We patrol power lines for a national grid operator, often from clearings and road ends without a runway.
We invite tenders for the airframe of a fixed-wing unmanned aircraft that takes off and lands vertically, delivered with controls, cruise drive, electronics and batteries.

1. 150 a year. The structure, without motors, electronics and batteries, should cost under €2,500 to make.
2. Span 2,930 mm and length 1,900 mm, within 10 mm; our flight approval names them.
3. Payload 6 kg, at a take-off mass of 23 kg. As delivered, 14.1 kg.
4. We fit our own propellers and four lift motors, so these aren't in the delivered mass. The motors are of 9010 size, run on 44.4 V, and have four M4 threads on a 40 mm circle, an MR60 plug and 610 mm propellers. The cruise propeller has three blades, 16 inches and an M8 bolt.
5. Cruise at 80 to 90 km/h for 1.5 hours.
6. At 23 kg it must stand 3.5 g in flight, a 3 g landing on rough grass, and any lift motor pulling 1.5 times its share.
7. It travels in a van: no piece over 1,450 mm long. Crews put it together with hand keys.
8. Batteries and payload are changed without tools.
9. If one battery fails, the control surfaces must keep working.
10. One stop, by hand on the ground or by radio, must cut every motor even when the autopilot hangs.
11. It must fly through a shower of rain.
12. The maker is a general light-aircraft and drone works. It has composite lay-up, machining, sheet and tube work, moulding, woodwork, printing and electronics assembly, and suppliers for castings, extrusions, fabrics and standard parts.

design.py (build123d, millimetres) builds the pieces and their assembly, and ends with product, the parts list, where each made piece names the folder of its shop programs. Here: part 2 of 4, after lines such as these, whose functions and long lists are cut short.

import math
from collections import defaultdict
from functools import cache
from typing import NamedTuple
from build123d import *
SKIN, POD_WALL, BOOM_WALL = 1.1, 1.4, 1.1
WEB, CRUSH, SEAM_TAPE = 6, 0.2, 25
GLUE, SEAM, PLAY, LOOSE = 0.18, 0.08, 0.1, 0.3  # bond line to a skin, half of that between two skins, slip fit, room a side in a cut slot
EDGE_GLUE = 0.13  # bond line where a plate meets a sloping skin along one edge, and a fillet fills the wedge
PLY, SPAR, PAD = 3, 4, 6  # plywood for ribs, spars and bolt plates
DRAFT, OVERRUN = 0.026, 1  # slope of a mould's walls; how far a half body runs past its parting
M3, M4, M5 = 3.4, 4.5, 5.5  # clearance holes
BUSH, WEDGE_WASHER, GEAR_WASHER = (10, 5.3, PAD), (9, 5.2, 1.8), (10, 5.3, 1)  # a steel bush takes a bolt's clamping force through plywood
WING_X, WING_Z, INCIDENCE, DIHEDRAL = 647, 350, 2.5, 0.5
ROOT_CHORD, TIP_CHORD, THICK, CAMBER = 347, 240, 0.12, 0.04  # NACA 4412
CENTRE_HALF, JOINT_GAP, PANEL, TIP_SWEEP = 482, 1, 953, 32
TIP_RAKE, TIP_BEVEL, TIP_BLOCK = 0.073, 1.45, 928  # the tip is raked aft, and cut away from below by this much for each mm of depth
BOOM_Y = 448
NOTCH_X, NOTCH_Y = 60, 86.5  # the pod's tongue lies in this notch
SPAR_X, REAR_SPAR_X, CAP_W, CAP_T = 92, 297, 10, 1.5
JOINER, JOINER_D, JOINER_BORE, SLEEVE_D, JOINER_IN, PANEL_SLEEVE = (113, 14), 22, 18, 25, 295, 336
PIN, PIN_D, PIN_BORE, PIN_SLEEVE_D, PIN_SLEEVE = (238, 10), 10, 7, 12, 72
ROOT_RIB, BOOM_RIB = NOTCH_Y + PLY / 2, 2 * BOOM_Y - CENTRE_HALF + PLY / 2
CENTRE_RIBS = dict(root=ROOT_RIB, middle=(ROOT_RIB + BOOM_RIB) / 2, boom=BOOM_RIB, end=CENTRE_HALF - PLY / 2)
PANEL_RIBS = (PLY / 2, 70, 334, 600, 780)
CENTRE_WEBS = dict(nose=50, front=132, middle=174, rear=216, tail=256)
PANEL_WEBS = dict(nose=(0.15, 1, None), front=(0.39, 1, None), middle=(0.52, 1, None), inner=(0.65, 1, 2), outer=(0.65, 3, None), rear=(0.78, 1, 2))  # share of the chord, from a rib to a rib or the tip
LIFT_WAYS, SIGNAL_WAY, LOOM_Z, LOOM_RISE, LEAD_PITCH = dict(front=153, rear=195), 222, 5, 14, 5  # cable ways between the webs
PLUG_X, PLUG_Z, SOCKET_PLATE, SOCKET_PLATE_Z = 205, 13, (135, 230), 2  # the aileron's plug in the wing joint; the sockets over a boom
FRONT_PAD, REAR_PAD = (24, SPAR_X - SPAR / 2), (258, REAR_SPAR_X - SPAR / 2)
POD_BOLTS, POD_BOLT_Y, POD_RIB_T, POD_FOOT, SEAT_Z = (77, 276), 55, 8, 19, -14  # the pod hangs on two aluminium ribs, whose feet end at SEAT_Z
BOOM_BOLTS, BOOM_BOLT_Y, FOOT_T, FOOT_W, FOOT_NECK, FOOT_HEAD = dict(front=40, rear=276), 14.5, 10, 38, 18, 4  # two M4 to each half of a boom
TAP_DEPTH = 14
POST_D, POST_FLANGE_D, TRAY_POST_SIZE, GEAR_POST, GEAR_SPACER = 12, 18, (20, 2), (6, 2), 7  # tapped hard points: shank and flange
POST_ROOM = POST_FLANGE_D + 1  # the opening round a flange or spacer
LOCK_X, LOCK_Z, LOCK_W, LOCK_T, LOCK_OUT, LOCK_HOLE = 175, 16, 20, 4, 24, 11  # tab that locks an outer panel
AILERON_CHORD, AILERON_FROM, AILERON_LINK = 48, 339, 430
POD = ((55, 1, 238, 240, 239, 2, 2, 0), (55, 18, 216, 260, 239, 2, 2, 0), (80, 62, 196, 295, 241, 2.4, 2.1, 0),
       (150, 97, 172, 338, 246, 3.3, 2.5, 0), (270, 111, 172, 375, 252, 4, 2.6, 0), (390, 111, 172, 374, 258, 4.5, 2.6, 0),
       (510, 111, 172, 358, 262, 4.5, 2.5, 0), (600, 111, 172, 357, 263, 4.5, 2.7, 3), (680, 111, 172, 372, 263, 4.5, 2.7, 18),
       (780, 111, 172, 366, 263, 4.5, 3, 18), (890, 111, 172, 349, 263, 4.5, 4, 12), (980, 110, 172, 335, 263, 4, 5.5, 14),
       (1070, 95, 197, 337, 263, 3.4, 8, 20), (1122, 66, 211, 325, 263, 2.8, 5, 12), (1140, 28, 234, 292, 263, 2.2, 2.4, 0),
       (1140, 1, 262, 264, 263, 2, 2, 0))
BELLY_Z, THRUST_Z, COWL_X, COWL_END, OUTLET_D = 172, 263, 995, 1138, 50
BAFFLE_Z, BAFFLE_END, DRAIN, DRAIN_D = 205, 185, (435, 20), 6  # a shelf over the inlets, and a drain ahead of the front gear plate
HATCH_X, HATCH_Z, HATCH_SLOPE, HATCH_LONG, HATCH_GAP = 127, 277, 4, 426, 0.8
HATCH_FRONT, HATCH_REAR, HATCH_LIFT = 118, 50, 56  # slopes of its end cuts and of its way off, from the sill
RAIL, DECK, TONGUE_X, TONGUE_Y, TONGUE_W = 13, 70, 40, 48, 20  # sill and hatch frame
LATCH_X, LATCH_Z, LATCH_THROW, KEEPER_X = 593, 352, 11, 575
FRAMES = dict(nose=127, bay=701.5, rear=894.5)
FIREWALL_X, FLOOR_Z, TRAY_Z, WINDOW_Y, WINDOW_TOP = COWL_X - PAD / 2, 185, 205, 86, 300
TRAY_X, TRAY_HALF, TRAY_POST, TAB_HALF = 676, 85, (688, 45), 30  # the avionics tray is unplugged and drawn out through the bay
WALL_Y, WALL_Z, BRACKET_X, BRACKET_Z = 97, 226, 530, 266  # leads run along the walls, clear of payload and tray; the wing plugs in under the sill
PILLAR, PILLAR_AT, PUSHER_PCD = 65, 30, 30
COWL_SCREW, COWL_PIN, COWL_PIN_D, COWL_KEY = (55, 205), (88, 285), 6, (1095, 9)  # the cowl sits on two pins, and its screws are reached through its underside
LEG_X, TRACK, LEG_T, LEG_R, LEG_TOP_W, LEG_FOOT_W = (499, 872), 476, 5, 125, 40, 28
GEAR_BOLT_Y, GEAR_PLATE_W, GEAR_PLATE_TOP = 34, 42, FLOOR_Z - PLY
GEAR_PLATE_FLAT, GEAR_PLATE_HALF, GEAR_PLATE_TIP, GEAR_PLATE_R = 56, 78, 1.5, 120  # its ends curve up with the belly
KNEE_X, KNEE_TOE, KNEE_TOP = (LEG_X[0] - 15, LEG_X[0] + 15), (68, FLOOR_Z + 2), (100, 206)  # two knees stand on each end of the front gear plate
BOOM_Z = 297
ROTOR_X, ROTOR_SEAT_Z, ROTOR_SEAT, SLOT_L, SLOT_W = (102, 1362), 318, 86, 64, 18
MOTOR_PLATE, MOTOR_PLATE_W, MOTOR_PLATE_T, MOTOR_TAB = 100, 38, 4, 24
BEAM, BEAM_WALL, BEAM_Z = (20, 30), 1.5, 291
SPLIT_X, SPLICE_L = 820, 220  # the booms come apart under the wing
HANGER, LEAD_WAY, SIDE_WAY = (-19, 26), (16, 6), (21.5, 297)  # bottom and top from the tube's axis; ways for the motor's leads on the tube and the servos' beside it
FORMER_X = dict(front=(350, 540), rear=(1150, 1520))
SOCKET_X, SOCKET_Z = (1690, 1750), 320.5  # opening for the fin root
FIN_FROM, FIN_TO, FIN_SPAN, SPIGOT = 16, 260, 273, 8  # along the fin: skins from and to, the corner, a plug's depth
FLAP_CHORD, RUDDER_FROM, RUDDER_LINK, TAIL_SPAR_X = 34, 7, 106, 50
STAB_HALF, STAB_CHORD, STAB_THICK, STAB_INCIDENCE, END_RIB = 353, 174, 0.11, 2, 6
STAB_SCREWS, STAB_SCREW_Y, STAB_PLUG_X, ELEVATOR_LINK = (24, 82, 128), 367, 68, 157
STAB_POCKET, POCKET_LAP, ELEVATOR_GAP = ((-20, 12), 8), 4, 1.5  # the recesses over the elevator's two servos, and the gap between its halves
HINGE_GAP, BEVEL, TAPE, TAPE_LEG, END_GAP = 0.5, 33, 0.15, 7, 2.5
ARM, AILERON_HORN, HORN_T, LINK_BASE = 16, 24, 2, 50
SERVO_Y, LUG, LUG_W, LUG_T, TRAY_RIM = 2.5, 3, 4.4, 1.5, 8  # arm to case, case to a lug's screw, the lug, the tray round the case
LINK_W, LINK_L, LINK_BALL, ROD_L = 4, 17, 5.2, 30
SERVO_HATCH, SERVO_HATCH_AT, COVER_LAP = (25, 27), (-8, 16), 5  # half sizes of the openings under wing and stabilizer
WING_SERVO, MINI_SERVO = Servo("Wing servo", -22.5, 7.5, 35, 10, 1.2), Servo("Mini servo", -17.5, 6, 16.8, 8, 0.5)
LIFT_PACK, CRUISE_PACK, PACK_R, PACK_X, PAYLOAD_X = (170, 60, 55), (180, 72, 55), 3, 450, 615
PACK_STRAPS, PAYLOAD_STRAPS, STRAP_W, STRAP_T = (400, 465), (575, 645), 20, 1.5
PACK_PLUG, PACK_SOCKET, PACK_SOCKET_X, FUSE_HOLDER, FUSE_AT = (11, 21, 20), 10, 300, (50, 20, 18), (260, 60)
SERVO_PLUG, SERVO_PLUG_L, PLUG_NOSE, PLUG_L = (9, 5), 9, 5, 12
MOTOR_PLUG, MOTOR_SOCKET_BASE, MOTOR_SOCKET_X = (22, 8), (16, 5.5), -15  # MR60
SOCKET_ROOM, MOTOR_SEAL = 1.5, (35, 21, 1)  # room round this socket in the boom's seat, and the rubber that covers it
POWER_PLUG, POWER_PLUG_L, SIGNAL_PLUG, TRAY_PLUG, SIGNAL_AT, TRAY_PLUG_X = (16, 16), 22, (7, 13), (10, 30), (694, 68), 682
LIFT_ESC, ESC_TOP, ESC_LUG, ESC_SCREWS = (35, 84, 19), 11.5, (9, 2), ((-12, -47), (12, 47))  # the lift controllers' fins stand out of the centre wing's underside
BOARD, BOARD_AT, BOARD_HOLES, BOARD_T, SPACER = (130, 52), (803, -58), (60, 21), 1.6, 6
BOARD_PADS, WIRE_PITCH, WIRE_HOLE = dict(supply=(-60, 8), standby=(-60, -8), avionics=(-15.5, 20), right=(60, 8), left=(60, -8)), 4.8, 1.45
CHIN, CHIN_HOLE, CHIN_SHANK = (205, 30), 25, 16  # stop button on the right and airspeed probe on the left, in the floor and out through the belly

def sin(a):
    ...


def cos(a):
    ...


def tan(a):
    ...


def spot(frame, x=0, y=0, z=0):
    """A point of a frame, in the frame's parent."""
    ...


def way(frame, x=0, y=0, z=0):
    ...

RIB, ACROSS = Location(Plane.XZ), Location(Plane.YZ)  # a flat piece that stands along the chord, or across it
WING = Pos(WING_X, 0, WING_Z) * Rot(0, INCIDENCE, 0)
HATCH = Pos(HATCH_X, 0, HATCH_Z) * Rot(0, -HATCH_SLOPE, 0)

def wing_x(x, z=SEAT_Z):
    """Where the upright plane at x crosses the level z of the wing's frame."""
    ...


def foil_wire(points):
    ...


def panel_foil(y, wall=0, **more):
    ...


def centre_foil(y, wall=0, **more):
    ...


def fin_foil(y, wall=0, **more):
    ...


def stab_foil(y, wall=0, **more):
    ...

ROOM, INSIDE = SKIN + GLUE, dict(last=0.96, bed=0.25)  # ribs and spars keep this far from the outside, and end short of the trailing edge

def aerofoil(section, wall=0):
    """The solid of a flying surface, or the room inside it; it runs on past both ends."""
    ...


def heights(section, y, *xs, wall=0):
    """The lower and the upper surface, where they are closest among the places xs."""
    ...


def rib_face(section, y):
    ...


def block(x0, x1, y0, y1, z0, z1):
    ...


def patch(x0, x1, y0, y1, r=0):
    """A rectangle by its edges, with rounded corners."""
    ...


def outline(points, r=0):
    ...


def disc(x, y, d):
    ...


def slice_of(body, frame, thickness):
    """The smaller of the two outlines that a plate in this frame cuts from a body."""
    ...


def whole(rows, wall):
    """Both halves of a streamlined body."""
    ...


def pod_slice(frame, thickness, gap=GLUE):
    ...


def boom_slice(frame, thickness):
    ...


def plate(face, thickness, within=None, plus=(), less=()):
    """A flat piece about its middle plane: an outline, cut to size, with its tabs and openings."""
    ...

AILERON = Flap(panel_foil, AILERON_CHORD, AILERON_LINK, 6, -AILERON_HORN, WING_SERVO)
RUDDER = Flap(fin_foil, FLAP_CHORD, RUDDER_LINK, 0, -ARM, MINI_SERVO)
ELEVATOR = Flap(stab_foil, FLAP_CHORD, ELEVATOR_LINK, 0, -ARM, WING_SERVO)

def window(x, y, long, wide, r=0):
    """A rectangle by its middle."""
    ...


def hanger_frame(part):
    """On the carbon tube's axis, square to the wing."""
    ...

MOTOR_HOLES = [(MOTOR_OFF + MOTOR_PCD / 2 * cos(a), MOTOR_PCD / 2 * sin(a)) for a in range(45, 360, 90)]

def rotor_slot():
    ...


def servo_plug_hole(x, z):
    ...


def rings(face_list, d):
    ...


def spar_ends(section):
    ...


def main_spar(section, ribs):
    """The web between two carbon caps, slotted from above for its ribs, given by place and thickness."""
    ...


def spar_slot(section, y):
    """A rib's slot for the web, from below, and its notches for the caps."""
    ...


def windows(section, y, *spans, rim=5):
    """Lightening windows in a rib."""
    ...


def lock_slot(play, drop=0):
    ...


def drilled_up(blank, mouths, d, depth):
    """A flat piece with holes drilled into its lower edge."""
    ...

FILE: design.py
def make_centre_main_spar():
    ribs = [(POD_BOLT_Y, POD_RIB_T), *((CENTRE_RIBS[k], PLY) for k in ("root", "middle", "boom"))]
    return main_spar(centre_foil, [(s * y, thick) for y, thick in ribs for s in (1, -1)])


BAY = CENTRE_RIBS["middle"] - ROOT_RIB - PLY  # between two ribs of the centre wing
OVER_POD = 2 * POD_BOLT_Y - POD_RIB_T


def centre_web(name, length):
    x = CENTRE_WEBS[name]
    return plate(patch(-length / 2, length / 2, *heights(centre_foil, 0, x - WEB / 2, x + WEB / 2, wall=SKIN - CRUSH)), WEB)


def make_centre_nose_web():
    return centre_web("nose", BAY)


def make_centre_front_web():
    return centre_web("front", BAY)


def make_centre_middle_web():
    return centre_web("middle", BAY)


def make_centre_rear_web():
    return centre_web("rear", BAY)


def make_centre_tail_web():
    return centre_web("tail", BAY)


def make_short_front_web():
    return centre_web("front", OVER_POD)


def make_short_middle_web():
    return centre_web("middle", OVER_POD)


def make_short_rear_web():
    return centre_web("rear", OVER_POD)


def make_short_tail_web():
    return centre_web("tail", OVER_POD)


def web_x(share, y):
    """Where a line at a share of the panel's chord crosses the station y."""
    return TIP_SWEEP * y / PANEL + share * (ROOT_CHORD + (TIP_CHORD - ROOT_CHORD) * y / PANEL)


def web_span(name):
    _, first, last = PANEL_WEBS[name]
    return PANEL_RIBS[first] + PLY / 2, PANEL_RIBS[last] - PLY / 2 if last else TIP_BLOCK


def web_depth(name, y):
    x = web_x(PANEL_WEBS[name][0], y)
    return heights(panel_foil, y, x - WEB / 2, x + WEB / 2, wall=SKIN - CRUSH)


def web_sweep(name):
    share = PANEL_WEBS[name][0]
    return math.degrees(math.atan2(web_x(share, PANEL) - web_x(share, 0), PANEL))


def web_frame(name):
    return Pos(web_x(PANEL_WEBS[name][0], 0), 0, 0) * Rot(0, 0, -web_sweep(name)) * ACROSS


def panel_web(name):
    """It follows the wing's taper, and is slotted from above for the ribs that it crosses."""
    (start, end), slant, stretch = web_span(name), WEB / 2 * abs(tan(web_sweep(name))), 1 / cos(web_sweep(name))
    (low0, top0), (low1, top1) = web_depth(name, start), web_depth(name, end)
    a, b = start * stretch + slant, end * stretch - slant
    slots = [patch(y * stretch - PLY / 2 - LOOSE, y * stretch + PLY / 2 + LOOSE, sum(web_depth(name, y)) / 2 - PLAY, 50) for y in PANEL_RIBS if start < y < end]
    return plate(outline(((a, low0), (b, low1), (b, top1), (a, top0))), WEB, less=slots)


def make_panel_nose_web():
    return panel_web("nose")


def make_panel_front_web():
    return panel_web("front")


def make_panel_middle_web():
    return panel_web("middle")


def make_panel_inner_web():
    return panel_web("inner")


def make_panel_outer_web():
    return panel_web("outer")


def make_panel_rear_web():
    return panel_web("rear")


def web_slots(y):
    """A rib's slots for the webs that cross it, from below."""
    crossing = [(name, web_x(share, y)) for name, (share, _, _) in PANEL_WEBS.items() if web_span(name)[0] < y < web_span(name)[1]]
    return [patch(x - WEB / 2 - LOOSE, x + WEB / 2 + LOOSE, -20, sum(web_depth(name, y)) / 2) for name, x in crossing]


def web_windows(y, *shares):
    return windows(panel_foil, y, *((web_x(a, y) + WEB + 1, web_x(b, y) - WEB - 1) for a, b in zip(shares, shares[1:])))


def make_centre_rear_spar():
    return plate(patch(*spar_ends(centre_foil), *heights(centre_foil, 0, REAR_SPAR_X - SPAR / 2, REAR_SPAR_X + SPAR / 2, wall=ROOM)), SPAR)


def make_notch_web():
    low, top = heights(centre_foil, 0, NOTCH_X, NOTCH_X + PLY, wall=SKIN)
    return plate(patch(-NOTCH_Y, NOTCH_Y, low + GLUE, top - PLAY), PLY)


POST_HOLE, BUSH_HOLE = POST_D + 2 * PLAY, BUSH[0] + 2 * PLAY
PAD_HALF = CENTRE_HALF - PLY - BOOM_Y


def boom_pad(part, span):
    """Its slot takes the neck of a foot."""
    return plate(patch(*span, -PAD_HALF, PAD_HALF), PAD, less=[patch(span[0] - 1, BOOM_BOLTS[part] + FOOT_T / 2, -FOOT_NECK / 2 - PLAY, FOOT_NECK / 2 + PLAY)])


@cache
def make_front_boom_pad():
    return boom_pad("front", FRONT_PAD)


@cache
def make_rear_boom_pad():
    return boom_pad("rear", REAR_PAD)


def foot_z(part):
    """Where a boom's hanger meets its foot, in the wing's frame."""
    return spot(WING.inverse() * hanger_frame(part), z=HANGER[1]).Z


def foot_holes(part):
    return [(s * BOOM_BOLT_Y, foot_z(part)) for s in (1, -1)]


@cache
def foot_blank(part):
    grooves = [patch(*sorted((s * FOOT_NECK / 2, s * FOOT_W)), -PLAY, PAD + PLAY) for s in (1, -1)]
    return plate(patch(-FOOT_W / 2, FOOT_W / 2, foot_z(part), PAD + PLAY + FOOT_HEAD), FOOT_T, less=[*grooves, patch(-FOOT_NECK / 2, FOOT_NECK / 2, -50, -6, 4)])


@cache
def make_front_boom_foot():
    """It grips its pad from above and below, and stands on the hanger with two toes, tapped M4."""
    return drilled_up(foot_blank("front"), foot_holes("front"), 4, TAP_DEPTH)


@cache
def make_rear_boom_foot():
    return drilled_up(foot_blank("rear"), foot_holes("rear"), 4, TAP_DEPTH)


@cache
def make_socket_plate():
    less = [window(x, 0, MOTOR_PLUG[1] + 2 * PLAY, MOTOR_PLUG[0] + 2 * PLAY) for x in LIFT_WAYS.values()]
    return plate(patch(*SOCKET_PLATE, -PAD_HALF, PAD_HALF), PLY, less=[*less, window(SIGNAL_WAY, 0, SIGNAL_PLUG[0] + 2 * PLAY, SIGNAL_PLUG[1] + 2 * PLAY)])


@cache
def make_controller_tray():
    """It spans a bay, with two holes tapped M3 for a lift controller."""
    wide, end = LIFT_ESC[0] - 2, ESC_SCREWS[1][1] + 5
    less = [window(0, 0, wide - 8, LIFT_ESC[1], 3), *(patch(4 - wide / 2, wide / 2 - 4, *sorted((s * end, s * (BAY / 2 - 4))), 3) for s in (1, -1))]
    return plate(window(0, 0, wide, BAY), PLY, less=[*less, *rings(ESC_SCREWS, 3)])


def post(shank, flange):
    """A hard point, tapped M5: its flange's underside is z = 0."""
    with BuildPart() as piece:
        Cylinder(POST_D / 2, shank, align=(Align.CENTER, Align.CENTER, Align.MAX))
        chamfer(piece.edges().sort_by(Axis.Z)[0], 0.5)
        Cylinder(POST_FLANGE_D / 2, flange, align=(Align.CENTER, Align.CENTER, Align.MIN))
        Hole(2.5)
    return piece.part


@cache
def make_tray_post():
    return post(*TRAY_POST_SIZE)


@cache
def make_gear_post():
    return post(*GEAR_POST)


@cache
def make_post_cap():
    """It lies flush in the floor and keeps a gear post from the packs."""
    return plate(disc(0, 0, POST_ROOM - 2 * PLAY), 1)


LOCK_SCREW_Y = JOINT_GAP + LOCK_OUT - 9  # from the centre wing's end


@cache
def make_lock_tab():
    return plate(patch(-LOCK_W / 2, LOCK_W / 2, -2 * PAD_HALF - 2 * PLY - 2, JOINT_GAP + LOCK_OUT, 3), LOCK_T, less=[disc(0, LOCK_SCREW_Y, 5), patch(4 - LOCK_W / 2, LOCK_W / 2 - 4, -2 * PAD_HALF, -2 * PLY, 3)])


@cache
def make_lock_pad():
    return plate(patch(-15, 15, JOINT_GAP + PLY + PLAY, JOINT_GAP + PANEL_RIBS[1] - PLY / 2 - PLAY), PAD, less=[disc(0, LOCK_SCREW_Y, BUSH_HOLE)])


def panel_rib(k, *openings):
    """The joiners lie level, so their holes drop along the panel."""
    y = PANEL_RIBS[k]
    drop, outer = y * tan(DIHEDRAL), y + PLY / 2
    less = [*openings, *(spar_slot(panel_foil, y) if k else []), *web_slots(y)]
    less += [disc(JOINER[0], JOINER[1] - drop, SLEEVE_D + 2 * PLAY)] * (y < PANEL_SLEEVE) + [disc(PIN[0], PIN[1] - drop, PIN_SLEEVE_D + 2 * PLAY)] * (y < PIN_SLEEVE)
    aft = panel_foil(outer)[0][0] - 18 if y < AILERON_FROM else AILERON.x(outer) - HINGE_GAP - PLY - 0.05
    return plate(rib_face(panel_foil, outer), PLY, patch(-1, aft, -20, 50), less=less)


WEB_SHARES = [PANEL_WEBS[name][0] for name in ("front", "middle", "inner")]


@cache
def make_panel_root_rib():
    return panel_rib(0, lock_slot(LOOSE), servo_plug_hole(PLUG_X, PLUG_Z))


@cache
def make_panel_pin_rib():
    return panel_rib(1, disc(PLUG_X, PLUG_Z, 12))


@cache
def make_panel_joiner_rib():
    return panel_rib(2, *web_windows(PANEL_RIBS[2], *WEB_SHARES))


@cache
def make_panel_middle_rib():
    return panel_rib(3, *web_windows(PANEL_RIBS[3], *WEB_SHARES))


@cache
def make_panel_outer_rib():
    return panel_rib(4, *web_windows(PANEL_RIBS[4], *WEB_SHARES))


@cache
def make_panel_main_spar():
    return main_spar(panel_foil, [(y, PLY) for y in PANEL_RIBS[1:]])


def hinge_spar(surface, start, end):
    """The spar that closes a wing or tail ahead of its control surface."""
    slant = (HINGE_GAP + PLY) * abs(surface.slope)
    shift = surface.slope * (HINGE_GAP + PLY / 2)
    ends = surface.along(start) - shift + slant / 2, surface.along(end) - shift - slant / 2
    depth = [heights(surface.section, y, surface.x(y) - HINGE_GAP, surface.x(y) - HINGE_GAP - PLY, wall=ROOM) for y in (start, end)]
    return plate(outline(((ends[0], depth[0][0]), (ends[1], depth[1][0]), (ends[1], depth[1][1]), (ends[0], depth[0][1]))), PLY)


@cache
def make_aileron_spar():
    return hinge_spar(AILERON, PANEL_RIBS[2] + PLY / 2, TIP_BLOCK)


TO_HINGE_SPAR = LINK_BASE - HINGE_GAP - PLY


def servo_rib(surface, servo, reach, *openings):
    """The rib beside a servo, about the servo's axis."""
    face = slice_of(aerofoil(surface.section, ROOM), servo * surface.unit.rib(), PLY)
    return plate(face, PLY, patch(-reach, TO_HINGE_SPAR, -30, 40), less=openings)


def servo_tray(unit):
    """It lies between that rib and the hinge spar: a notch for the case, and two holes tapped M2 for the lugs."""
    start, end = unit.lugs()[0][1] - 5, SERVO_Y + unit.high + TRAY_RIM
    less = [patch(unit.front - LOOSE, unit.rear + LOOSE, 0, SERVO_Y + unit.high + LOOSE), patch(unit.rear + 9, TO_HINGE_SPAR - 5, start + 5, end - 5, 3), *rings(unit.lugs(), 2)]
    return plate(patch(unit.front - TRAY_RIM, TO_HINGE_SPAR, start, end), PLY, less=less)


@cache
def make_wing_servo_tray():
    return servo_tray(WING_SERVO)


@cache
def make_mini_servo_tray():
    return servo_tray(MINI_SERVO)


@cache
def make_aileron_servo_rib():
    """It reaches forward to the middle web."""
    centre = spot(AILERON.servo * WING_SERVO.rib())
    return servo_rib(AILERON, AILERON.servo, centre.X - web_x(PANEL_WEBS["middle"][0], centre.Y) - WEB / 2 - PLAY)


COVER = [half + COVER_LAP for half in SERVO_HATCH]


def cover_frame(section, servo):
    """A servo cover lies on the underside, at its ends or, where that bulges, in its middle."""
    centre = spot(servo, *SERVO_HATCH_AT)
    a, b, c, middle = (Vector(centre.X + x, centre.Y + y, heights(section, centre.Y + y, centre.X + x)[0]) for x, y in ((-COVER[0], 0), (COVER[0], 0), (-COVER[0], COVER[1]), (0, 0)))
    return Location(Plane((a + b) / 2, x_dir=b - a, z_dir=(b - a).cross(c - a))) * Pos(0, 0, min(0, (middle - (a + b) / 2).Z) - 0.62)


@cache
def make_servo_cover():
    return plate(patch(-COVER[0], COVER[0], -COVER[1], COVER[1], 5), 1, less=[patch(-8, 25, -26, -12, 3)])


# ================================================================ tail structure
def spar_heights(section):
    return heights(section, 0, TAIL_SPAR_X - SPAR / 2, TAIL_SPAR_X + SPAR / 2, wall=SKIN + PLAY)


@cache
def make_fin_spar():
    return plate(patch(FIN_FROM / cos(RUDDER.sweep) + 0.5, FIN_TO / cos(RUDDER.sweep) - 0.5, *spar_heights(fin_foil)), SPAR)


@cache
def make_rudder_spar():
    return hinge_spar(RUDDER, FIN_FROM, FIN_TO)


@cache
def make_rudder_servo_rib():
    return servo_rib(RUDDER, RUDDER.servo, (RUDDER.x(0) - TAIL_SPAR_X) * cos(RUDDER.sweep) - LINK_BASE - SPAR / 2, disc(-36, 0, 7))


STAB_INSIDE, STAB_REACH = STAB_HALF - END_RIB, ELEVATOR.x(0) - LINK_BASE - TAIL_SPAR_X - SPAR / 2


def make_stabilizer_spar():
    return plate(patch(-STAB_INSIDE, STAB_INSIDE, *spar_heights(stab_foil)), SPAR)


def make_elevator_spar():
    return hinge_spar(ELEVATOR, -STAB_INSIDE, STAB_INSIDE)


@cache
def make_elevator_servo_rib():
    return servo_rib(ELEVATOR, ELEVATOR.servo, STAB_REACH, disc(-18, -2, 7))


POCKET_FLOOR = STAB_POCKET[0][0] - POCKET_LAP, STAB_POCKET[0][1] + POCKET_LAP


def pocket_floor_frame():
    """Under the upper skin, which it touches at both ends."""
    a, b = (Vector(x, ELEVATOR_LINK, heights(stab_foil, 0, x, wall=SKIN + 0.02)[1]) for x in (spot(ELEVATOR.servo, end).X for end in POCKET_FLOOR))
    return Location(Plane((a + b) / 2, x_dir=b - a, z_dir=(b - a).cross(Vector(0, 1, 0)))) * Pos(0, 0, -0.5)


@cache
def make_pocket_floor():
    """It shuts a recess in the stabilizer against rain."""
    long, wide = (POCKET_FLOOR[1] - POCKET_FLOOR[0]) / 2, STAB_POCKET[1] + POCKET_LAP
    return plate(patch(-long, long, -wide, wide, 3), 1)


@cache
def make_stabilizer_end_rib():
    less = [*rings([(x, 0) for x in STAB_SCREWS], 3), servo_plug_hole(STAB_PLUG_X, 0)]
    return plate(rib_face(stab_foil, 0), END_RIB, patch(-1, ELEVATOR.x(0) - HINGE_GAP, -20, 20), less=less)


def horn(surface):
    """Its eye, tapped M2, stands square under the hinge."""
    x0, x1, floor = surface.slot()
    skin_z = surface.profile()[1][1] - 1
    corners = ((x0, floor), (x1, floor), (x1, skin_z), (1.5, surface.horn - 3.1), (-2.5, surface.horn - 2.2), (-2.5, surface.horn + 2.2), (x0, skin_z))
    return plate(outline(corners), HORN_T, plus=[disc(0, surface.horn, 7)], less=[disc(0, surface.horn, 2)])


@cache
def make_aileron_horn():
    return horn(AILERON)


@cache
def make_rudder_horn():
    return horn(RUDDER)


@cache
def make_elevator_horn():
    return horn(ELEVATOR)


def lever_face(eye):
    with BuildSketch() as sketch:
        Circle(5)
        with Locations((0, eye)):
            Circle(3)
        add(outline(((-4.9, 0), (4.9, 0), (2.9, eye), (-2.9, eye))))
    return sketch.face()


# ================================================================ boom structure
def upright(x):
    return Pos(x, 0, 0) * ACROSS


def beam_hole(z=BEAM_Z, slant=0):
    """For the carbon tube, with the leads' way on top of it."""
    top = z + BEAM[1] / 2
    return [window(0, z, BEAM[0] + 2 * PLAY, BEAM[1] + 2 * PLAY + slant), patch(-LEAD_WAY[0] / 2, LEAD_WAY[0] / 2, top - 1, top + LEAD_WAY[1])]


def former(x, top=400, less=()):
    return plate(boom_slice(upright(x), SPAR), SPAR, patch(-40, 40, 200, top), less=less)


MOTOR_PLATE_Z = ROTOR_SEAT_Z - BOOM_WALL - DRAFT * MOTOR_PLATE_W / 2 - GLUE - MOTOR_PLATE_T  # its underside
SEAT_FORMER = (MOTOR_PLATE + SPAR) / 2  # one at each end of a motor plate


def tab_slot():
    return patch(-MOTOR_TAB / 2 - PLAY, MOTOR_TAB / 2 + PLAY, MOTOR_PLATE_Z - LOOSE, MOTOR_PLATE_Z + MOTOR_PLATE_T)


@cache
def make_nose_former():
    return former(ROTOR_X[0] - SEAT_FORMER, less=[*beam_hole(), tab_slot()])


@cache
def make_front_former():
    return former(FORMER_X["front"][0], less=[*beam_hole(), tab_slot()])


@cache
def make_rear_former():
    notches = [patch(*sorted((s * (SIDE_WAY[0] - 2), s * 40)), SIDE_WAY[1] - 3, SIDE_WAY[1] + 3) for s in (1, -1)]
    return former(ROTOR_X[1] + SEAT_FORMER, less=[*beam_hole(), tab_slot(), *notches])


@cache
def make_splice_former():
    return former(SPLIT_X, BOOM_Z + 33, beam_hole())


FIN_FORMER_X = SOCKET_X[0] - SPAR / 2 - PLAY, SOCKET_X[1] + SPAR / 2 + PLAY
BEAM_ENDS = dict(front=(ROTOR_X[0] - SEAT_FORMER - SPAR / 2, SPLIT_X), rear=(SPLIT_X, FIN_FORMER_X[0] + SPAR / 2))


@cache
def make_fin_front_former():
    """It straddles the end of the carbon tube."""
    return former(FIN_FORMER_X[0], SOCKET_Z - 0.5, [*beam_hole(), patch(-BEAM[0] / 2 - PLAY, BEAM[0] / 2 + PLAY, 200, BEAM_Z)])


@cache
def make_fin_rear_former():
    return former(FIN_FORMER_X[1], SOCKET_Z - 0.5)


HANGER_HOLES = [(s * BOOM_BOLT_Y, HANGER[0]) for s in (1, -1)]


@cache
def hanger_blank():
    return plate(patch(-FOOT_W / 2, FOOT_W / 2, *HANGER), FOOT_T, less=beam_hole(0, FOOT_T * tan(INCIDENCE)))


@cache
def make_boom_hanger():
    """It rings the carbon tube; a bolt passes up through it on each side."""
    return drilled_up(hanger_blank(), HANGER_HOLES, M4, HANGER[1] - HANGER[0] + 1)


@cache
def make_motor_plate():
    """Four M4 on 40 mm for a 9010 motor; its tabs lie in two formers."""
    return plate(window(0, 0, MOTOR_PLATE, MOTOR_PLATE_W, 2), MOTOR_PLATE_T, plus=[window(0, 0, MOTOR_PLATE + 2 * SPAR, MOTOR_TAB)], less=[rotor_slot(), *rings(MOTOR_HOLES, M4)])


SEAT = WING * Pos(0, 0, SEAT_Z - PAD / 2)  # the pod's plate that is bolted to the wing


# ================================================================ pod structure
def square(y, z):
    return [(a * y, THRUST_Z + b * z) for a in (1, -1) for b in (1, -1)]


def frame_window(bottom):
    """Its top corners are well rounded; between the lower ones the tray passes."""
    window = patch(-WINDOW_Y, WINDOW_Y, bottom, WINDOW_TOP)
    return window.fillet_2d(20, window.vertices().sort_by(Axis.Y)[2:])


def pair(y, z):
    return [(y, z), (-y, z)]


def wall_ways():
    return [window(y, z, 10, 24, 4) for y, z in pair(WALL_Y, WALL_Z)]


def wing_plate_slot(x):
    z = spot(SEAT, wing_x(x)).Z
    return patch(-TAB_HALF - PLAY, TAB_HALF + PLAY, z - PAD / 2 - 0.25, z + PAD / 2 + 0.25)


def make_nose_frame():
    x = FRAMES["nose"]
    return plate(pod_slice(upright(x), PLY, EDGE_GLUE), PLY, patch(-150, 150, 100, HATCH_Z - PLY - 0.15), less=[patch(-52, 52, 208, 256, 18)])


def make_bay_frame():
    """It is relieved where the tongue leaves the pod's wall."""
    x = FRAMES["bay"]
    return plate(pod_slice(upright(x), PLY), PLY, less=[frame_window(TRAY_Z - PLY), wing_plate_slot(x), *wall_ways(), *rings(pair(83, 335), 8)])


def make_rear_frame():
    x = FRAMES["rear"]
    less = [frame_window(TRAY_Z + 6), patch(-TAB_HALF - LOOSE, TAB_HALF + LOOSE, TRAY_Z - PLY, TRAY_Z + LOOSE), *wall_ways()]
    return plate(pod_slice(upright(x), PLY), PLY, patch(-150, 150, 100, spot(SEAT, wing_x(x + PLY / 2, SEAT_Z - PAD), 0, -PAD / 2).Z), less=less)


CRUISE_ESC, CRUISE_ESC_Z = (15, 75, 32), 195  # behind the firewall, under the cowl


def make_firewall():
    less = [disc(0, THRUST_Z, 58), wing_plate_slot(FIREWALL_X), *rings(square(PILLAR_AT, PILLAR_AT), M4), *rings(pair(*COWL_SCREW), M5), *rings(pair(*COWL_PIN), COWL_PIN_D + PLAY),
            window(0, CRUISE_ESC_Z + CRUISE_ESC[2] / 2, 32, 16, 4), *rings(pair(66, 252), 36)]  # the controller's leads, and cooling air
    return plate(pod_slice(upright(FIREWALL_X), PAD), PAD, patch(-150, 150, 100, 332), less=less)


def make_cowl_ring():
    less = [patch(-78, 78, 220, 316, 25), window(0, CRUISE_ESC_Z + 23, CRUISE_ESC[1] + 9, 50, 4), *rings(pair(*COWL_SCREW), M4), *rings(pair(*COWL_PIN), COWL_PIN_D + 2 * LOOSE)]
    return plate(pod_slice(upright(COWL_X + PAD / 2), PAD), PAD, less=less)


@cache
def make_socket_bracket():
    """It holds the wing's power socket at the wall, just inside the hatch."""
    half = POWER_PLUG[1] / 2
    return plate(pod_slice(upright(BRACKET_X), PAD), PAD, patch(WALL_Y - half - 3, 150, BRACKET_Z - 3 * half, BRACKET_Z + 3 * half),
                 less=[window(WALL_Y, BRACKET_Z, POWER_PLUG[0] + 2 * PLAY, POWER_PLUG[1] + 2 * PLAY)])


def make_wing_plate():
    start, end = wing_x(FRAMES["bay"] + PLY / 2, SEAT_Z - PAD), wing_x(COWL_X - PAD)
    less = [patch(115, 238, -50, 50, 15), patch(298, 333, -60, 60, 12), *rings([(x, s * POD_BOLT_Y) for x in POD_BOLTS for s in (1, -1)], BUSH_HOLE)]
    return plate(pod_slice(SEAT, PAD), PAD, patch(start, end, -150, 150), [patch(start - PLY, start + 1, -TAB_HALF, TAB_HALF), patch(end - 1, end + PAD - 0.5, -TAB_HALF, TAB_HALF)], less)


TRAY_POSTS = [(TRAY_POST[0], s * TRAY_POST[1]) for s in (1, -1)]


def make_floor():
    y = LIFT_PACK[1] + 1.5
    less = [patch(x - STRAP_W / 2 - 1, x + STRAP_W / 2 + 1, s * y - 1.5, s * y + 1.5) for x in PACK_STRAPS + PAYLOAD_STRAPS for s in (1, -1)]
    less += [*rings([(CHIN[0], s * CHIN[1]) for s in (1, -1)], CHIN_SHANK + 2 * PLAY), *rings(TRAY_POSTS, POST_HOLE), *rings([(LEG_X[0], s * GEAR_BOLT_Y) for s in (1, -1)], POST_ROOM)]
    less += [patch(x - PAD / 2 - PLAY, x + PAD / 2 + PLAY, *sorted((s * (KNEE_TOE[0] - PLAY), s * 150))) for x in KNEE_X for s in (1, -1)]
    return plate(pod_slice(Pos(0, 0, FLOOR_Z - PLY / 2), PLY), PLY, patch(170, FRAMES["bay"] - PLY / 2, -150, 150), less=less)


def board_holes():
    return [(BOARD_AT[0] + a * BOARD_HOLES[0], BOARD_AT[1] + b * BOARD_HOLES[1]) for a in (1, -1) for b in (1, -1)]


def make_tray():
    """Its tab slides into the rear frame, and two thumb screws hold its front."""
    end, key = FRAMES["rear"] - PLY / 2 - 1, spot(WING, POD_BOLTS[0], 0, TRAY_Z - WING_Z).X
    tab = outline(((end - 1, -TAB_HALF), (end + 5, -TAB_HALF), (end + 7, 2 - TAB_HALF), (end + 7, TAB_HALF - 2), (end + 5, TAB_HALF), (end - 1, TAB_HALF)))
    less = [*rings(board_holes(), M3), *rings(TRAY_POSTS, M5), *rings([(key, s * POD_BOLT_Y) for s in (1, -1)], 14), patch(702, 785, -26, 38, 8), window(*BOARD_AT, 100, 32, 8)]
    return plate(patch(TRAY_X, end, -TRAY_HALF, TRAY_HALF, 5), PLY, plus=[tab], less=less)


@cache
def make_gear_plate():
    """It is bedded on the belly in epoxy, and reaches out to the floor's edges; its grain runs across the pod."""
    heel, tip = (GEAR_PLATE_FLAT, -PAD / 2), (GEAR_PLATE_HALF, PAD / 2 - GEAR_PLATE_TIP)
    with BuildPart() as piece:
        with BuildSketch(Plane.YZ):
            with BuildLine():
                Polyline(tip, (GEAR_PLATE_HALF, PAD / 2), (0, PAD / 2), (0, -PAD / 2), heel)
                RadiusArc(heel, tip, -GEAR_PLATE_R)
            make_face()
        extrude(amount=GEAR_PLATE_W / 2, both=True)
        with Locations((0, GEAR_BOLT_Y, PAD / 2)):
            Hole(POST_HOLE / 2)
        mirror(about=Plane.XZ)
    return piece.part


@cache
def make_gear_knee():
    """It stands in a notch of the floor beside the packs, and takes the front leg's load round the bilge into the pod's wall."""
    corners = ((KNEE_TOE[0], GEAR_PLATE_TOP), (150, GEAR_PLATE_TOP), (150, KNEE_TOP[1]), KNEE_TOP, KNEE_TOE)
    return plate(pod_slice(upright(LEG_X[0]), PAD), PAD, outline(corners))


def make_gear_web():
    """It stands on the rear gear plate, which has no floor to stiffen it."""
    return plate(pod_slice(upright(LEG_X[1]), PAD), PAD, patch(-150, 150, GEAR_PLATE_TOP, TRAY_Z - PLY - 2),
                 less=[window(y, z, POST_ROOM, 2 * GEAR_POST[1] + 2) for y, z in pair(GEAR_BOLT_Y, GEAR_PLATE_TOP)])


def bay_window(end):
    return outline(((DECK, -74), (170, -88), (end, -86), (end, 86), (170, 88), (DECK, 74)), 10)


def tongue_slots(start, end, play):
    """Slots for the tongues' slant between two heights."""
    x0, x1 = TONGUE_X + start / tan(HATCH_LIFT) - play, TONGUE_X + TONGUE_W + end / tan(HATCH_LIFT) + play
    return [patch(x0, x1, s * TONGUE_Y - PLY / 2 - play, s * TONGUE_Y + PLY / 2 + play) for s in (1, -1)]


def make_sill():
    less = [bay_window(HATCH_LONG + 40), *tongue_slots(-PLY, 0, LOOSE)]
    return plate(pod_slice(HATCH * Pos(0, 0, -(PLY + HATCH_GAP) / 2), PLY - HATCH_GAP), PLY, patch(0, HATCH_LONG, -150, 150), less=less)

def make_hatch_frame():
    less = [bay_window(HATCH_LONG - 4 - RAIL), patch(11, DECK + 9, -28, 28, 8), *tongue_slots(0, PLY, PLAY)]
    return plate(pod_slice(HATCH * Pos(0, 0, PLY / 2), PLY), PLY, patch(1, HATCH_LONG - 4, -150, 150), less=less)


@cache
def make_hatch_tongue():
    """It slants forward under the sill, so that the hatch's nose can't rise."""
    (a, b), (c, d) = ((TONGUE_X + z / tan(HATCH_LIFT), TONGUE_X + TONGUE_W + z / tan(HATCH_LIFT)) for z in (-10, PLY))
    return plate(outline(((a, -10), (b, -10), (d, PLY), (d + 4, PLY), (d + 4, PLY + 5), (c - 6, PLY + 5), (c - 6, PLY), (c, PLY))), PLY)


LATCH_PLATE_X = LATCH_X + 23


def make_keeper():
    return plate(pod_slice(upright(KEEPER_X - PLY / 2), 0, EDGE_GLUE), PLY, patch(-150, 150, LATCH_Z - 8, 400), less=[disc(0, LATCH_Z, 3.6)])


def make_latch_plate():
    return plate(pod_slice(upright(LATCH_PLATE_X), PLY, EDGE_GLUE), PLY, patch(-150, 150, LATCH_Z - 14, 400), less=[patch(-4.1, 4.1, LATCH_Z - 4.1, LATCH_Z + 4.1)])


def make_latch_cap():
    """It covers the latch's slot and slides with the knob; its underside clears the pod, which rises behind it."""
    with BuildPart() as piece:
        add(Pos(9.5, 0, 4) * case(LATCH_THROW + 11, 12, 10.5))
        add(Pos(-LATCH_X - LATCH_THROW, 0, LOOSE - LATCH_Z) * whole(POD, 0), mode=Mode.SUBTRACT)
        with Locations((4.5, 0, 0)):
            Cylinder(1.49 + PLAY / 2, 13 + PLAY, align=ABOVE, mode=Mode.SUBTRACT)
    return piece.part


def make_inlet_baffle():
    """A shelf over the cooling inlets: it stops spray, and the air passes aft between it and the floor.
    Its edges are bevelled to the skin's slope, so that they are bonded over their whole thickness."""
    with BuildPart() as piece:
        add(Pos(0, 0, -BAFFLE_Z) * whole(POD, POD_WALL + EDGE_GLUE))
        add(block(FRAMES["nose"] + PLY / 2, BAFFLE_END, -150, 150, -POD_WALL / 2, POD_WALL / 2), mode=Mode.INTERSECT)
    return piece.part


PUSHER_HOLES = [(PUSHER_PCD / 2 * cos(a), PUSHER_PCD / 2 * sin(a)) for a in range(45, 360, 90)]


def make_pusher_cross():
    """Four M4 on 30 mm for a 6350 motor."""
    with BuildPart() as piece:
        with BuildSketch():
            Circle(21)
            for angle in (45, -45):
                SlotCenterToCenter(2 * PILLAR_AT / cos(45), 14, rotation=angle)
            Circle(6, mode=Mode.SUBTRACT)
            with GridLocations(2 * PILLAR_AT, 2 * PILLAR_AT, 2, 2):
                Circle(M4 / 2, mode=Mode.SUBTRACT)
            with Locations(PUSHER_HOLES):
                Circle(M4 / 2, mode=Mode.SUBTRACT)
        extrude(amount=PLY / 2, both=True)
    return piece.part


def make_regulator_board():
    with BuildPart() as piece:
        with BuildSketch():
            Rectangle(*BOARD)
            with GridLocations(2 * BOARD_HOLES[0], 2 * BOARD_HOLES[1], 2, 2):
                Circle(1.6, mode=Mode.SUBTRACT)
            with Locations(*BOARD_PADS.values()):
                with GridLocations(1, WIRE_PITCH, 1, 2):
                    Circle(WIRE_HOLE / 2, mode=Mode.SUBTRACT)
        extrude(amount=BOARD_T)
    return piece.part


# ================================================================ bought parts
BELOW, ABOVE = (Align.CENTER, Align.CENTER, Align.MAX), (Align.CENTER, Align.CENTER, Align.MIN)
HEADS = {2: (3.8, 2, 1.5), 3: (5.5, 3, 2.5), 4: (7, 4, 3), 5: (8.5, 5, 4)}  # ISO 4762: across, high, key
BUTTON_HEADS = {3: (5.7, 1.65, 2), 5: (9.5, 2.75, 3)}  # ISO 7380


@cache
def screw(d, length, heads="cap"):
    across, high, key = (HEADS if heads == "cap" else BUTTON_HEADS)[d]
    with BuildPart() as piece:
        Cylinder(across / 2, high, align=ABOVE)
        fillet(piece.edges().sort_by(Axis.Z)[-1], high * (0.1 if heads == "cap" else 0.8))
        Cylinder(d / 2, length, align=BELOW)
        with BuildSketch(Plane.XY.offset(high)):
            RegularPolygon(key / 2, 6, major_radius=False)
        extrude(amount=-0.55 * high, mode=Mode.SUBTRACT)
    return piece.part


@cache
def hexagon(flats, high, d):
    with BuildPart() as piece:
        with BuildSketch():
            RegularPolygon(flats / 2, 6, major_radius=False)
            Circle(d / 2, mode=Mode.SUBTRACT)
        extrude(amount=high)
    return piece.part


@cache
def tube(d, inside, length):
    with BuildPart() as piece:
        Cylinder(d / 2, length, align=ABOVE)
        if inside:
            Hole(inside / 2)
    return piece.part


@cache
def case(x, y, z, r=2):
    """A boxed unit, standing on z = 0."""
    with BuildPart() as piece:
        Box(x, y, z, align=ABOVE)
        if r:
            fillet(piece.edges().filter_by(Axis.Z), r)
    return piece.part


@cache
def make_t_nut():
    with BuildPart() as piece:
        Cylinder(7.5, 1, align=ABOVE)
        Cylinder(2.75, 5.5, align=BELOW)
        Hole(2)
    return piece.part


@cache
def make_push_rod():
    with BuildPart() as piece:
        Cylinder(1.5, ROD_L, align=BELOW)
    return piece.part


@cache
def make_ball_link():
    """The eye's axis is z; the shank, tapped M3, points along x."""
    with BuildPart() as piece:
        Cylinder(3.5, LINK_W)
        add(block(0, LINK_L, -2.5, 2.5, -LINK_W / 2, LINK_W / 2))
        Sphere(LINK_BALL / 2 + 0.03, mode=Mode.SUBTRACT)
        with BuildSketch(Plane.YZ.offset(LINK_L)):
            Circle(1.5)
        extrude(amount=-10, mode=Mode.SUBTRACT)
    return piece.part


@cache
def make_link_ball():
    """The screw clamps it, and the link swivels on it."""
    with BuildPart() as piece:
        Sphere(LINK_BALL / 2)
        Box(LINK_BALL + 1, LINK_BALL + 1, LINK_W + 2 * PLAY, mode=Mode.INTERSECT)
        Hole(1.03)
    return piece.part


@cache
def servo_case(unit):
    """The output turns about y, at the origin; the lugs lie in its middle plane."""
    half, ((front, y), (rear, _)) = unit.thick / 2, unit.lugs()
    with BuildPart() as piece:
        add(block(unit.front, unit.rear, SERVO_Y, SERVO_Y + unit.high, -half, half))
        with BuildSketch():
            SlotCenterPoint(((front + rear) / 2, y), (rear, y), LUG_W)
            with Locations(unit.lugs()):
                Circle(1.1, mode=Mode.SUBTRACT)
        extrude(amount=LUG_T / 2, both=True)
        with BuildSketch(Plane.XZ):
            Circle(2.53)
        extrude(amount=-10.05, mode=Mode.SUBTRACT)
    return piece.part


@cache
def make_servo_output():
    """Spline and arm; the arm points along z and is tapped M2."""
    with BuildPart() as piece:
        with BuildSketch(Plane.XZ):
            add(lever_face(ARM))
            with Locations((0, ARM)):
                Circle(1, mode=Mode.SUBTRACT)
        extrude(amount=HORN_T / 2, both=True)
        for radius, end in ((4, SERVO_Y - 0.05), (2.5, 10)):
            with BuildSketch(Plane.XZ):
                Circle(radius)
            extrude(amount=-end)
    return piece.part


@cache
def connector(size, length, plug, play=-0.02):
    """Its mating face is z = 0: a plug's nose, which has a lead-in, stands out of it into the socket's pocket. Without play the contacts' grip holds it."""
    with BuildPart() as piece:
        add(case(*size, length, 0.5))
        if plug:
            Box(size[0] - 2 - 2 * play, size[1] - 2 - 2 * play, PLUG_NOSE, align=BELOW)
            chamfer(piece.edges().group_by(Axis.Z)[0], 0.6)
        else:
            Box(size[0] - 2, size[1] - 2, PLUG_NOSE + 0.5, align=ABOVE, mode=Mode.SUBTRACT)
    return piece.part


@cache
def make_motor_socket():
    """Its mating face is z = 0; the leads enter the end of its base."""
    wide, high = MOTOR_SOCKET_BASE
    with BuildPart() as piece:
        add(connector(MOTOR_PLUG, PLUG_L, False))
        add(Pos(0, 0, PLUG_L - high) * case(MOTOR_PLUG[0], wide, high, 0.5))
    return piece.part


@cache
def make_motor_seal():
    """It follows the seat's crown, and its opening is a little tight for the motor's plug."""
    long, wide, thick = MOTOR_SEAL
    half, drop = wide / 2, DRAFT * wide / 2
    with BuildPart() as piece:
        with BuildSketch(Plane.YZ):
            add(outline(((-half, -drop), (0, 0), (half, -drop), (half, thick - drop), (0, thick), (-half, thick - drop))))
        extrude(amount=long / 2, both=True)
        Box(MOTOR_PLUG[0] - 0.4, MOTOR_PLUG[1] - 0.4, 9, mode=Mode.SUBTRACT)
    return piece.part


@cache
def make_lift_controller():
    """It hangs from z = 0 by two lugs; its fins run with the airflow."""
    (wide, long, high), (lug, thick) = LIFT_ESC, ESC_LUG
    with BuildPart() as piece:
        Box(wide, long, high, align=BELOW)
        with BuildSketch():
            for x, y in ESC_SCREWS:
                add(window(x, math.copysign(long / 2, y), lug, 2 * lug, 2))
            with Locations(ESC_SCREWS):
                Circle(M3 / 2, mode=Mode.SUBTRACT)
        extrude(amount=-thick)
        with Locations((0, 0, -high)):
            with GridLocations(1, 8, 1, 10):
                Box(wide, 5, 4, align=ABOVE, mode=Mode.SUBTRACT)
    return piece.part


@cache
def box_tube(size, wall, length):
    """Along x from 0."""
    with BuildPart() as piece:
        with BuildSketch(Plane.YZ):
            Rectangle(*size)
            Rectangle(size[0] - 2 * wall, size[1] - 2 * wall, mode=Mode.SUBTRACT)
        extrude(amount=length)
    return piece.part


def make_splice_tube():
    with BuildPart() as piece:
        add(box_tube(tuple(side - 2 * BEAM_WALL - PLAY for side in BEAM), BEAM_WALL, SPLICE_L))
        chamfer(piece.faces().sort_by(Axis.X)[-1].outer_wire().edges(), 0.8)
    return piece.part


@cache
def nose_tape(section, start, end):
    """Glass tape inside a leading edge, across the seam."""
    def band(y):
        edges = []
        for wall in (SKIN + 0.01, SKIN + TAPE):
            curve = foil_wire([(x, y, z) for x, z in section(y, wall)]).edges().sort_by(SortBy.LENGTH)[-1]
            edges.append(Edge.make_spline([Vector(curve.geom_adaptor().Value(k / 2)) for k in range(34, 47)], parameters=list(range(13))))
        outer, inner = edges
        return Wire([outer, Edge.make_line(outer @ 1, inner @ 1), inner, Edge.make_line(inner @ 0, outer @ 0)])

    with BuildPart() as piece:
        add(Solid.make_loft([band(start), band(end)], ruled=True))
    return piece.part


PANEL_TAPE, KEEL_TAPE = (0, TIP_BLOCK + 15), (280, 890)


def make_keel_tape():
    half, z = SEAM_TAPE / 2, BELLY_Z + POD_WALL + 0.02
    under = [(-half, z + DRAFT * half), (0, z), (half, z + DRAFT * half)]
    with BuildPart() as piece:
        with BuildSketch(Plane.YZ.offset(KEEL_TAPE[0])):
            add(outline([*under, *((y, v + TAPE - 0.02) for y, v in under[::-1])]))
        extrude(amount=KEEL_TAPE[1] - KEEL_TAPE[0])
    return piece.part


@cache
def make_lock_grommet():
    """A key passes through it, but not the lock screw's head."""
    with BuildPart() as piece:
        Cylinder(LOCK_HOLE / 2 + 2, 1, align=ABOVE)
        Cylinder(LOCK_HOLE / 2 + 0.1, 2, align=BELOW)
        Hole(2.5)
    return piece.part


def make_thumb_screw():
    with BuildPart() as piece:
        Cylinder(10, 4, align=ABOVE)
        chamfer(piece.edges().filter_by(GeomType.CIRCLE), 0.4)
        Cylinder(2.5, 10, align=BELOW)
    return piece.part


@cache
def hinge_tape(length):
    """Folded into the hinge gap: one leg on the spar, one on the surface's bevel."""
    down = Vector(sin(BEVEL), -cos(BEVEL)) * TAPE_LEG
    inner = HINGE_GAP - TAPE / cos(BEVEL)
    corners = ((-HINGE_GAP, 0), (HINGE_GAP, 0), (HINGE_GAP + down.X, down.Y), (inner + down.X, down.Y), (inner + TAPE * tan(BEVEL), -TAPE),
               (TAPE - HINGE_GAP, -TAPE), (TAPE - HINGE_GAP, -TAPE_LEG), (-HINGE_GAP, -TAPE_LEG))
    with BuildPart() as piece:
        with BuildSketch(Plane.XZ):
            add(outline(corners))
        extrude(amount=length / 2, both=True)
    return piece.part


def make_pusher_stator():
    with BuildPart() as piece:
        Cylinder(28, 10, align=ABOVE)
        Cylinder(26, 48, align=ABOVE)
        Hole(4.03)
        with BuildSketch():
            with Locations(PUSHER_HOLES):
                Circle(2)
        extrude(amount=8, mode=Mode.SUBTRACT)
    return piece.part


PUSHER_X = COWL_X + PILLAR + PLY
PUSHER_HUB = COWL_END + 1 - PUSHER_X


def make_pusher_rotor():
    """Bell, shaft and propeller hub, tapped M8 for the bolt of a 16 inch three-blade propeller."""
    with BuildPart() as piece:
        with BuildSketch(Plane.XZ):
            Polygon((0, 1), (4, 1), (4, 48.05), (26.5, 48.05), (26.5, 10.5), (31.5, 10.5), (31.5, 49), (26, 54), (12, 55), (12, PUSHER_HUB), (4, PUSHER_HUB), (4, 58), (0, 58), align=None)
        revolve(axis=Axis.Z)
    return piece.part


def make_latch_case():
    with BuildPart() as piece:
        add(block(0, 28, -4, 4, -4, 4))
        with BuildSketch(Plane.YZ):
            Circle(1.55)
        extrude(amount=26, mode=Mode.SUBTRACT)
        add(block(3, 6 + LATCH_THROW, -1.55, 1.55, 0, 5), mode=Mode.SUBTRACT)
    return piece.part


def make_latch_bolt():
    with BuildPart() as piece:
        with BuildSketch(Plane.YZ.offset(KEEPER_X - LATCH_X - 2.5)):
            Circle(1.5)
        extrude(amount=LATCH_X - KEEPER_X + 16.5)
        with Locations((4.5, 0, 0)):
            Cylinder(1.49, 13, align=ABOVE)
    return piece.part


@cache
def pack(size):
    """A flight pack, standing on z = 0."""
    with BuildPart() as piece:
        Box(*size, align=ABOVE)
        fillet(piece.edges().filter_by(Axis.X), PACK_R)
    return piece.part


@cache
def make_pack_socket():
    """The plug stands in its shroud."""
    with BuildPart() as piece:
        Box(PACK_PLUG[0] + 4, PACK_PLUG[1] + 4, PACK_SOCKET + 8, align=ABOVE)
        with Locations((0, 0, PACK_SOCKET)):
            Box(PACK_PLUG[0] - 0.04, PACK_PLUG[1] - 0.04, 8, align=ABOVE, mode=Mode.SUBTRACT)
    return piece.part


@cache
def make_pack_strap():
    """A loop round the floor and the three packs, drawn taut over their edges."""
    right = ((LIFT_PACK[1] - PACK_R, PACK_R), (LIFT_PACK[1] - PACK_R, LIFT_PACK[2] - PACK_R), (CRUISE_PACK[1] / 2 - PACK_R, LIFT_PACK[2] + CRUISE_PACK[2] - PACK_R))
    with BuildSketch() as inside:
        add(outline((*right, *((-y, z) for y, z in right[::-1]))))
        offset(amount=PACK_R)
        add(patch(-LIFT_PACK[1], LIFT_PACK[1], -PLY, 2 * PACK_R))
    with BuildPart() as piece:
        with BuildSketch(Plane.YZ):
            add(inside.sketch)
            offset(amount=STRAP_T)
            add(inside.sketch, mode=Mode.SUBTRACT)
        extrude(amount=STRAP_W / 2, both=True)
    return piece.part


@cache
def make_payload_strap():
    """A loop through the floor, drawn flat until there is a payload."""
    with BuildPart() as piece:
        with BuildSketch(Plane.YZ):
            add(patch(-LIFT_PACK[1], LIFT_PACK[1], -PLY, 0))
            offset(amount=STRAP_T)
            add(patch(-LIFT_PACK[1], LIFT_PACK[1], -PLY, 0), mode=Mode.SUBTRACT)
        extrude(amount=STRAP_W / 2, both=True)
    return piece.part


CHIN_BODY = 20  # of both units, above the floor's underside


def make_stop_button():
    with BuildPart() as piece:
        Cylinder(12, 18, align=ABOVE)
        fillet(piece.edges().sort_by(Axis.Z)[-1], 4)
        Cylinder(CHIN_SHANK / 2, CHIN_BODY, align=BELOW)
    return piece.part


def make_airspeed_probe():
    """Sensor, mast and a pitot-static tube that points forward."""
    with BuildPart() as piece:
        Cylinder(12, 9, align=ABOVE)
        Cylinder(4, 29, align=ABOVE)
        Cylinder(CHIN_SHANK / 2, CHIN_BODY, align=BELOW)
        with BuildSketch(Plane.YZ):
            with Locations((0, 25)):
                Circle(2.5)
        extrude(amount=-45)
        with BuildSketch(Plane.YZ.offset(-45)):
            with Locations((0, 25)):
                Circle(1)
        extrude(amount=38, mode=Mode.SUBTRACT)
    return piece.part


# ================================================================ how it goes together
# Sleeves, pins, formers and plugs are bonded in with their joint put together, so that both sides line up.
# Screws that have no lock nut or locking patch go in with medium thread locker.
PLACES, SOCKETS, BODIES = defaultdict(list), defaultdict(list), defaultdict(list, frame=[])
JOINS, ORDER, JOINTS, LOOPS, DRIVES, CABLES = [], [], [], [], [], []
UP, DOWN, AFT, FORE, RIGHT, LEFT = (Vector(v) for v in ((0, 0, 1), (0, 0, -1), (1, 0, 0), (-1, 0, 0), (0, 1, 0), (0, -1, 0)))
OVER, ALONG_Y = Rot(180, 0, 0), Rot(-90, 0, 0)  # turn a round piece's axis from z to -z, and to y


def numbers(v, side=1):
    return [round(v.X, 4), round(side * v.Y, 4), round(v.Z, 4)]


class Bench:
    """A group that is built aside. On side -1 it is the mirror image of what is written."""

    def __init__(self, name, side=1, hand="right"):
        self.name, self.side, self.steps = name, side, []
        self.hand = hand if side > 0 else {"right": "left", "left": "right"}[hand]

    def place(self, piece, at, flip="z", body="frame", to=(), by="glue"):
        """flip: the piece's own axis about whose middle plane it is symmetric, or was mirrored."""
        if self.side < 0:
            origin, x, z = (Vector(v.X, -v.Y, v.Z) for v in (at.position, way(at, x=1), way(at, z=1)))
            at = Location(Plane(origin, x_dir=-x if flip == "x" else x, z_dir=-z if flip == "z" else z))
        PLACES[piece].append(at)
        copy = f"{piece}-{len(PLACES[piece])}"
        BODIES[body].append(copy)
        JOINS.extend([copy, other, by] for other in to)
        return copy

    def step(self, copies, come=None, travel=60, **more):
        self.steps.append({"put": copies, **({"from": numbers(come, self.side), "travel": travel} if come else {}), **more})

    def put(self, piece, at, come=None, travel=60, **how):
        copy = self.place(piece, at, **how)
        self.step([copy], come, travel)
        return copy

    def screw(self, piece, at, travel=30, **how):
        """A round piece that comes in along its own axis."""
        return self.put(piece, at, way(at, z=1), travel, flip="y", **how)

    def nut(self, piece, at):
        return self.screw(piece, at, 12)

    def aside(self, name):
        bench = Bench(f"{self.name} {name}", self.side)
        bench.hand = self.hand
        return bench

    def take(self, other, come=None, travel=60, **more):
        ORDER.append({"group": other.name, "steps": other.steps})
        self.step(["@" + other.name], come, travel, **more)

    def hinge(self, name, on, at, axis, **more):
        JOINTS.append({"name": name, "type": "hinge", "on": on, "moves": name, "at": numbers(at, self.side), "axis": numbers(axis * self.side, self.side), **more})


def bond(first, others):
    JOINS.extend([first, other, "glue"] for other in others)


def servo_seat(bench, surface, rib, at, spars):
    """A servo's rib and tray, bonded in before the skins."""
    rib = bench.put(rib, at * surface.unit.rib(), way(at, z=1), to=spars)
    bench.put(f"{surface.unit.name} tray", at * Pos(0, 0, (LUG_T + PLY) / 2), way(at, z=-1), to=[rib, spars[-1]])
    return rib


def fit_servo(bench, surface, at, body):
    """A servo goes in through the skin, on the side that its arm points to, and is screwed to its tray."""
    name = surface.unit.name
    unit = [bench.place(f"{name} case", at), bench.place(f"{name} output", at * Rot(0, 180, 0), flip="x", body=body)]
    bench.step(unit, way(at, z=-1), 40)
    for x, y in surface.unit.lugs():
        bench.screw("Servo screw", at * Pos(x, y, -LUG_T / 2) * OVER)
    return unit
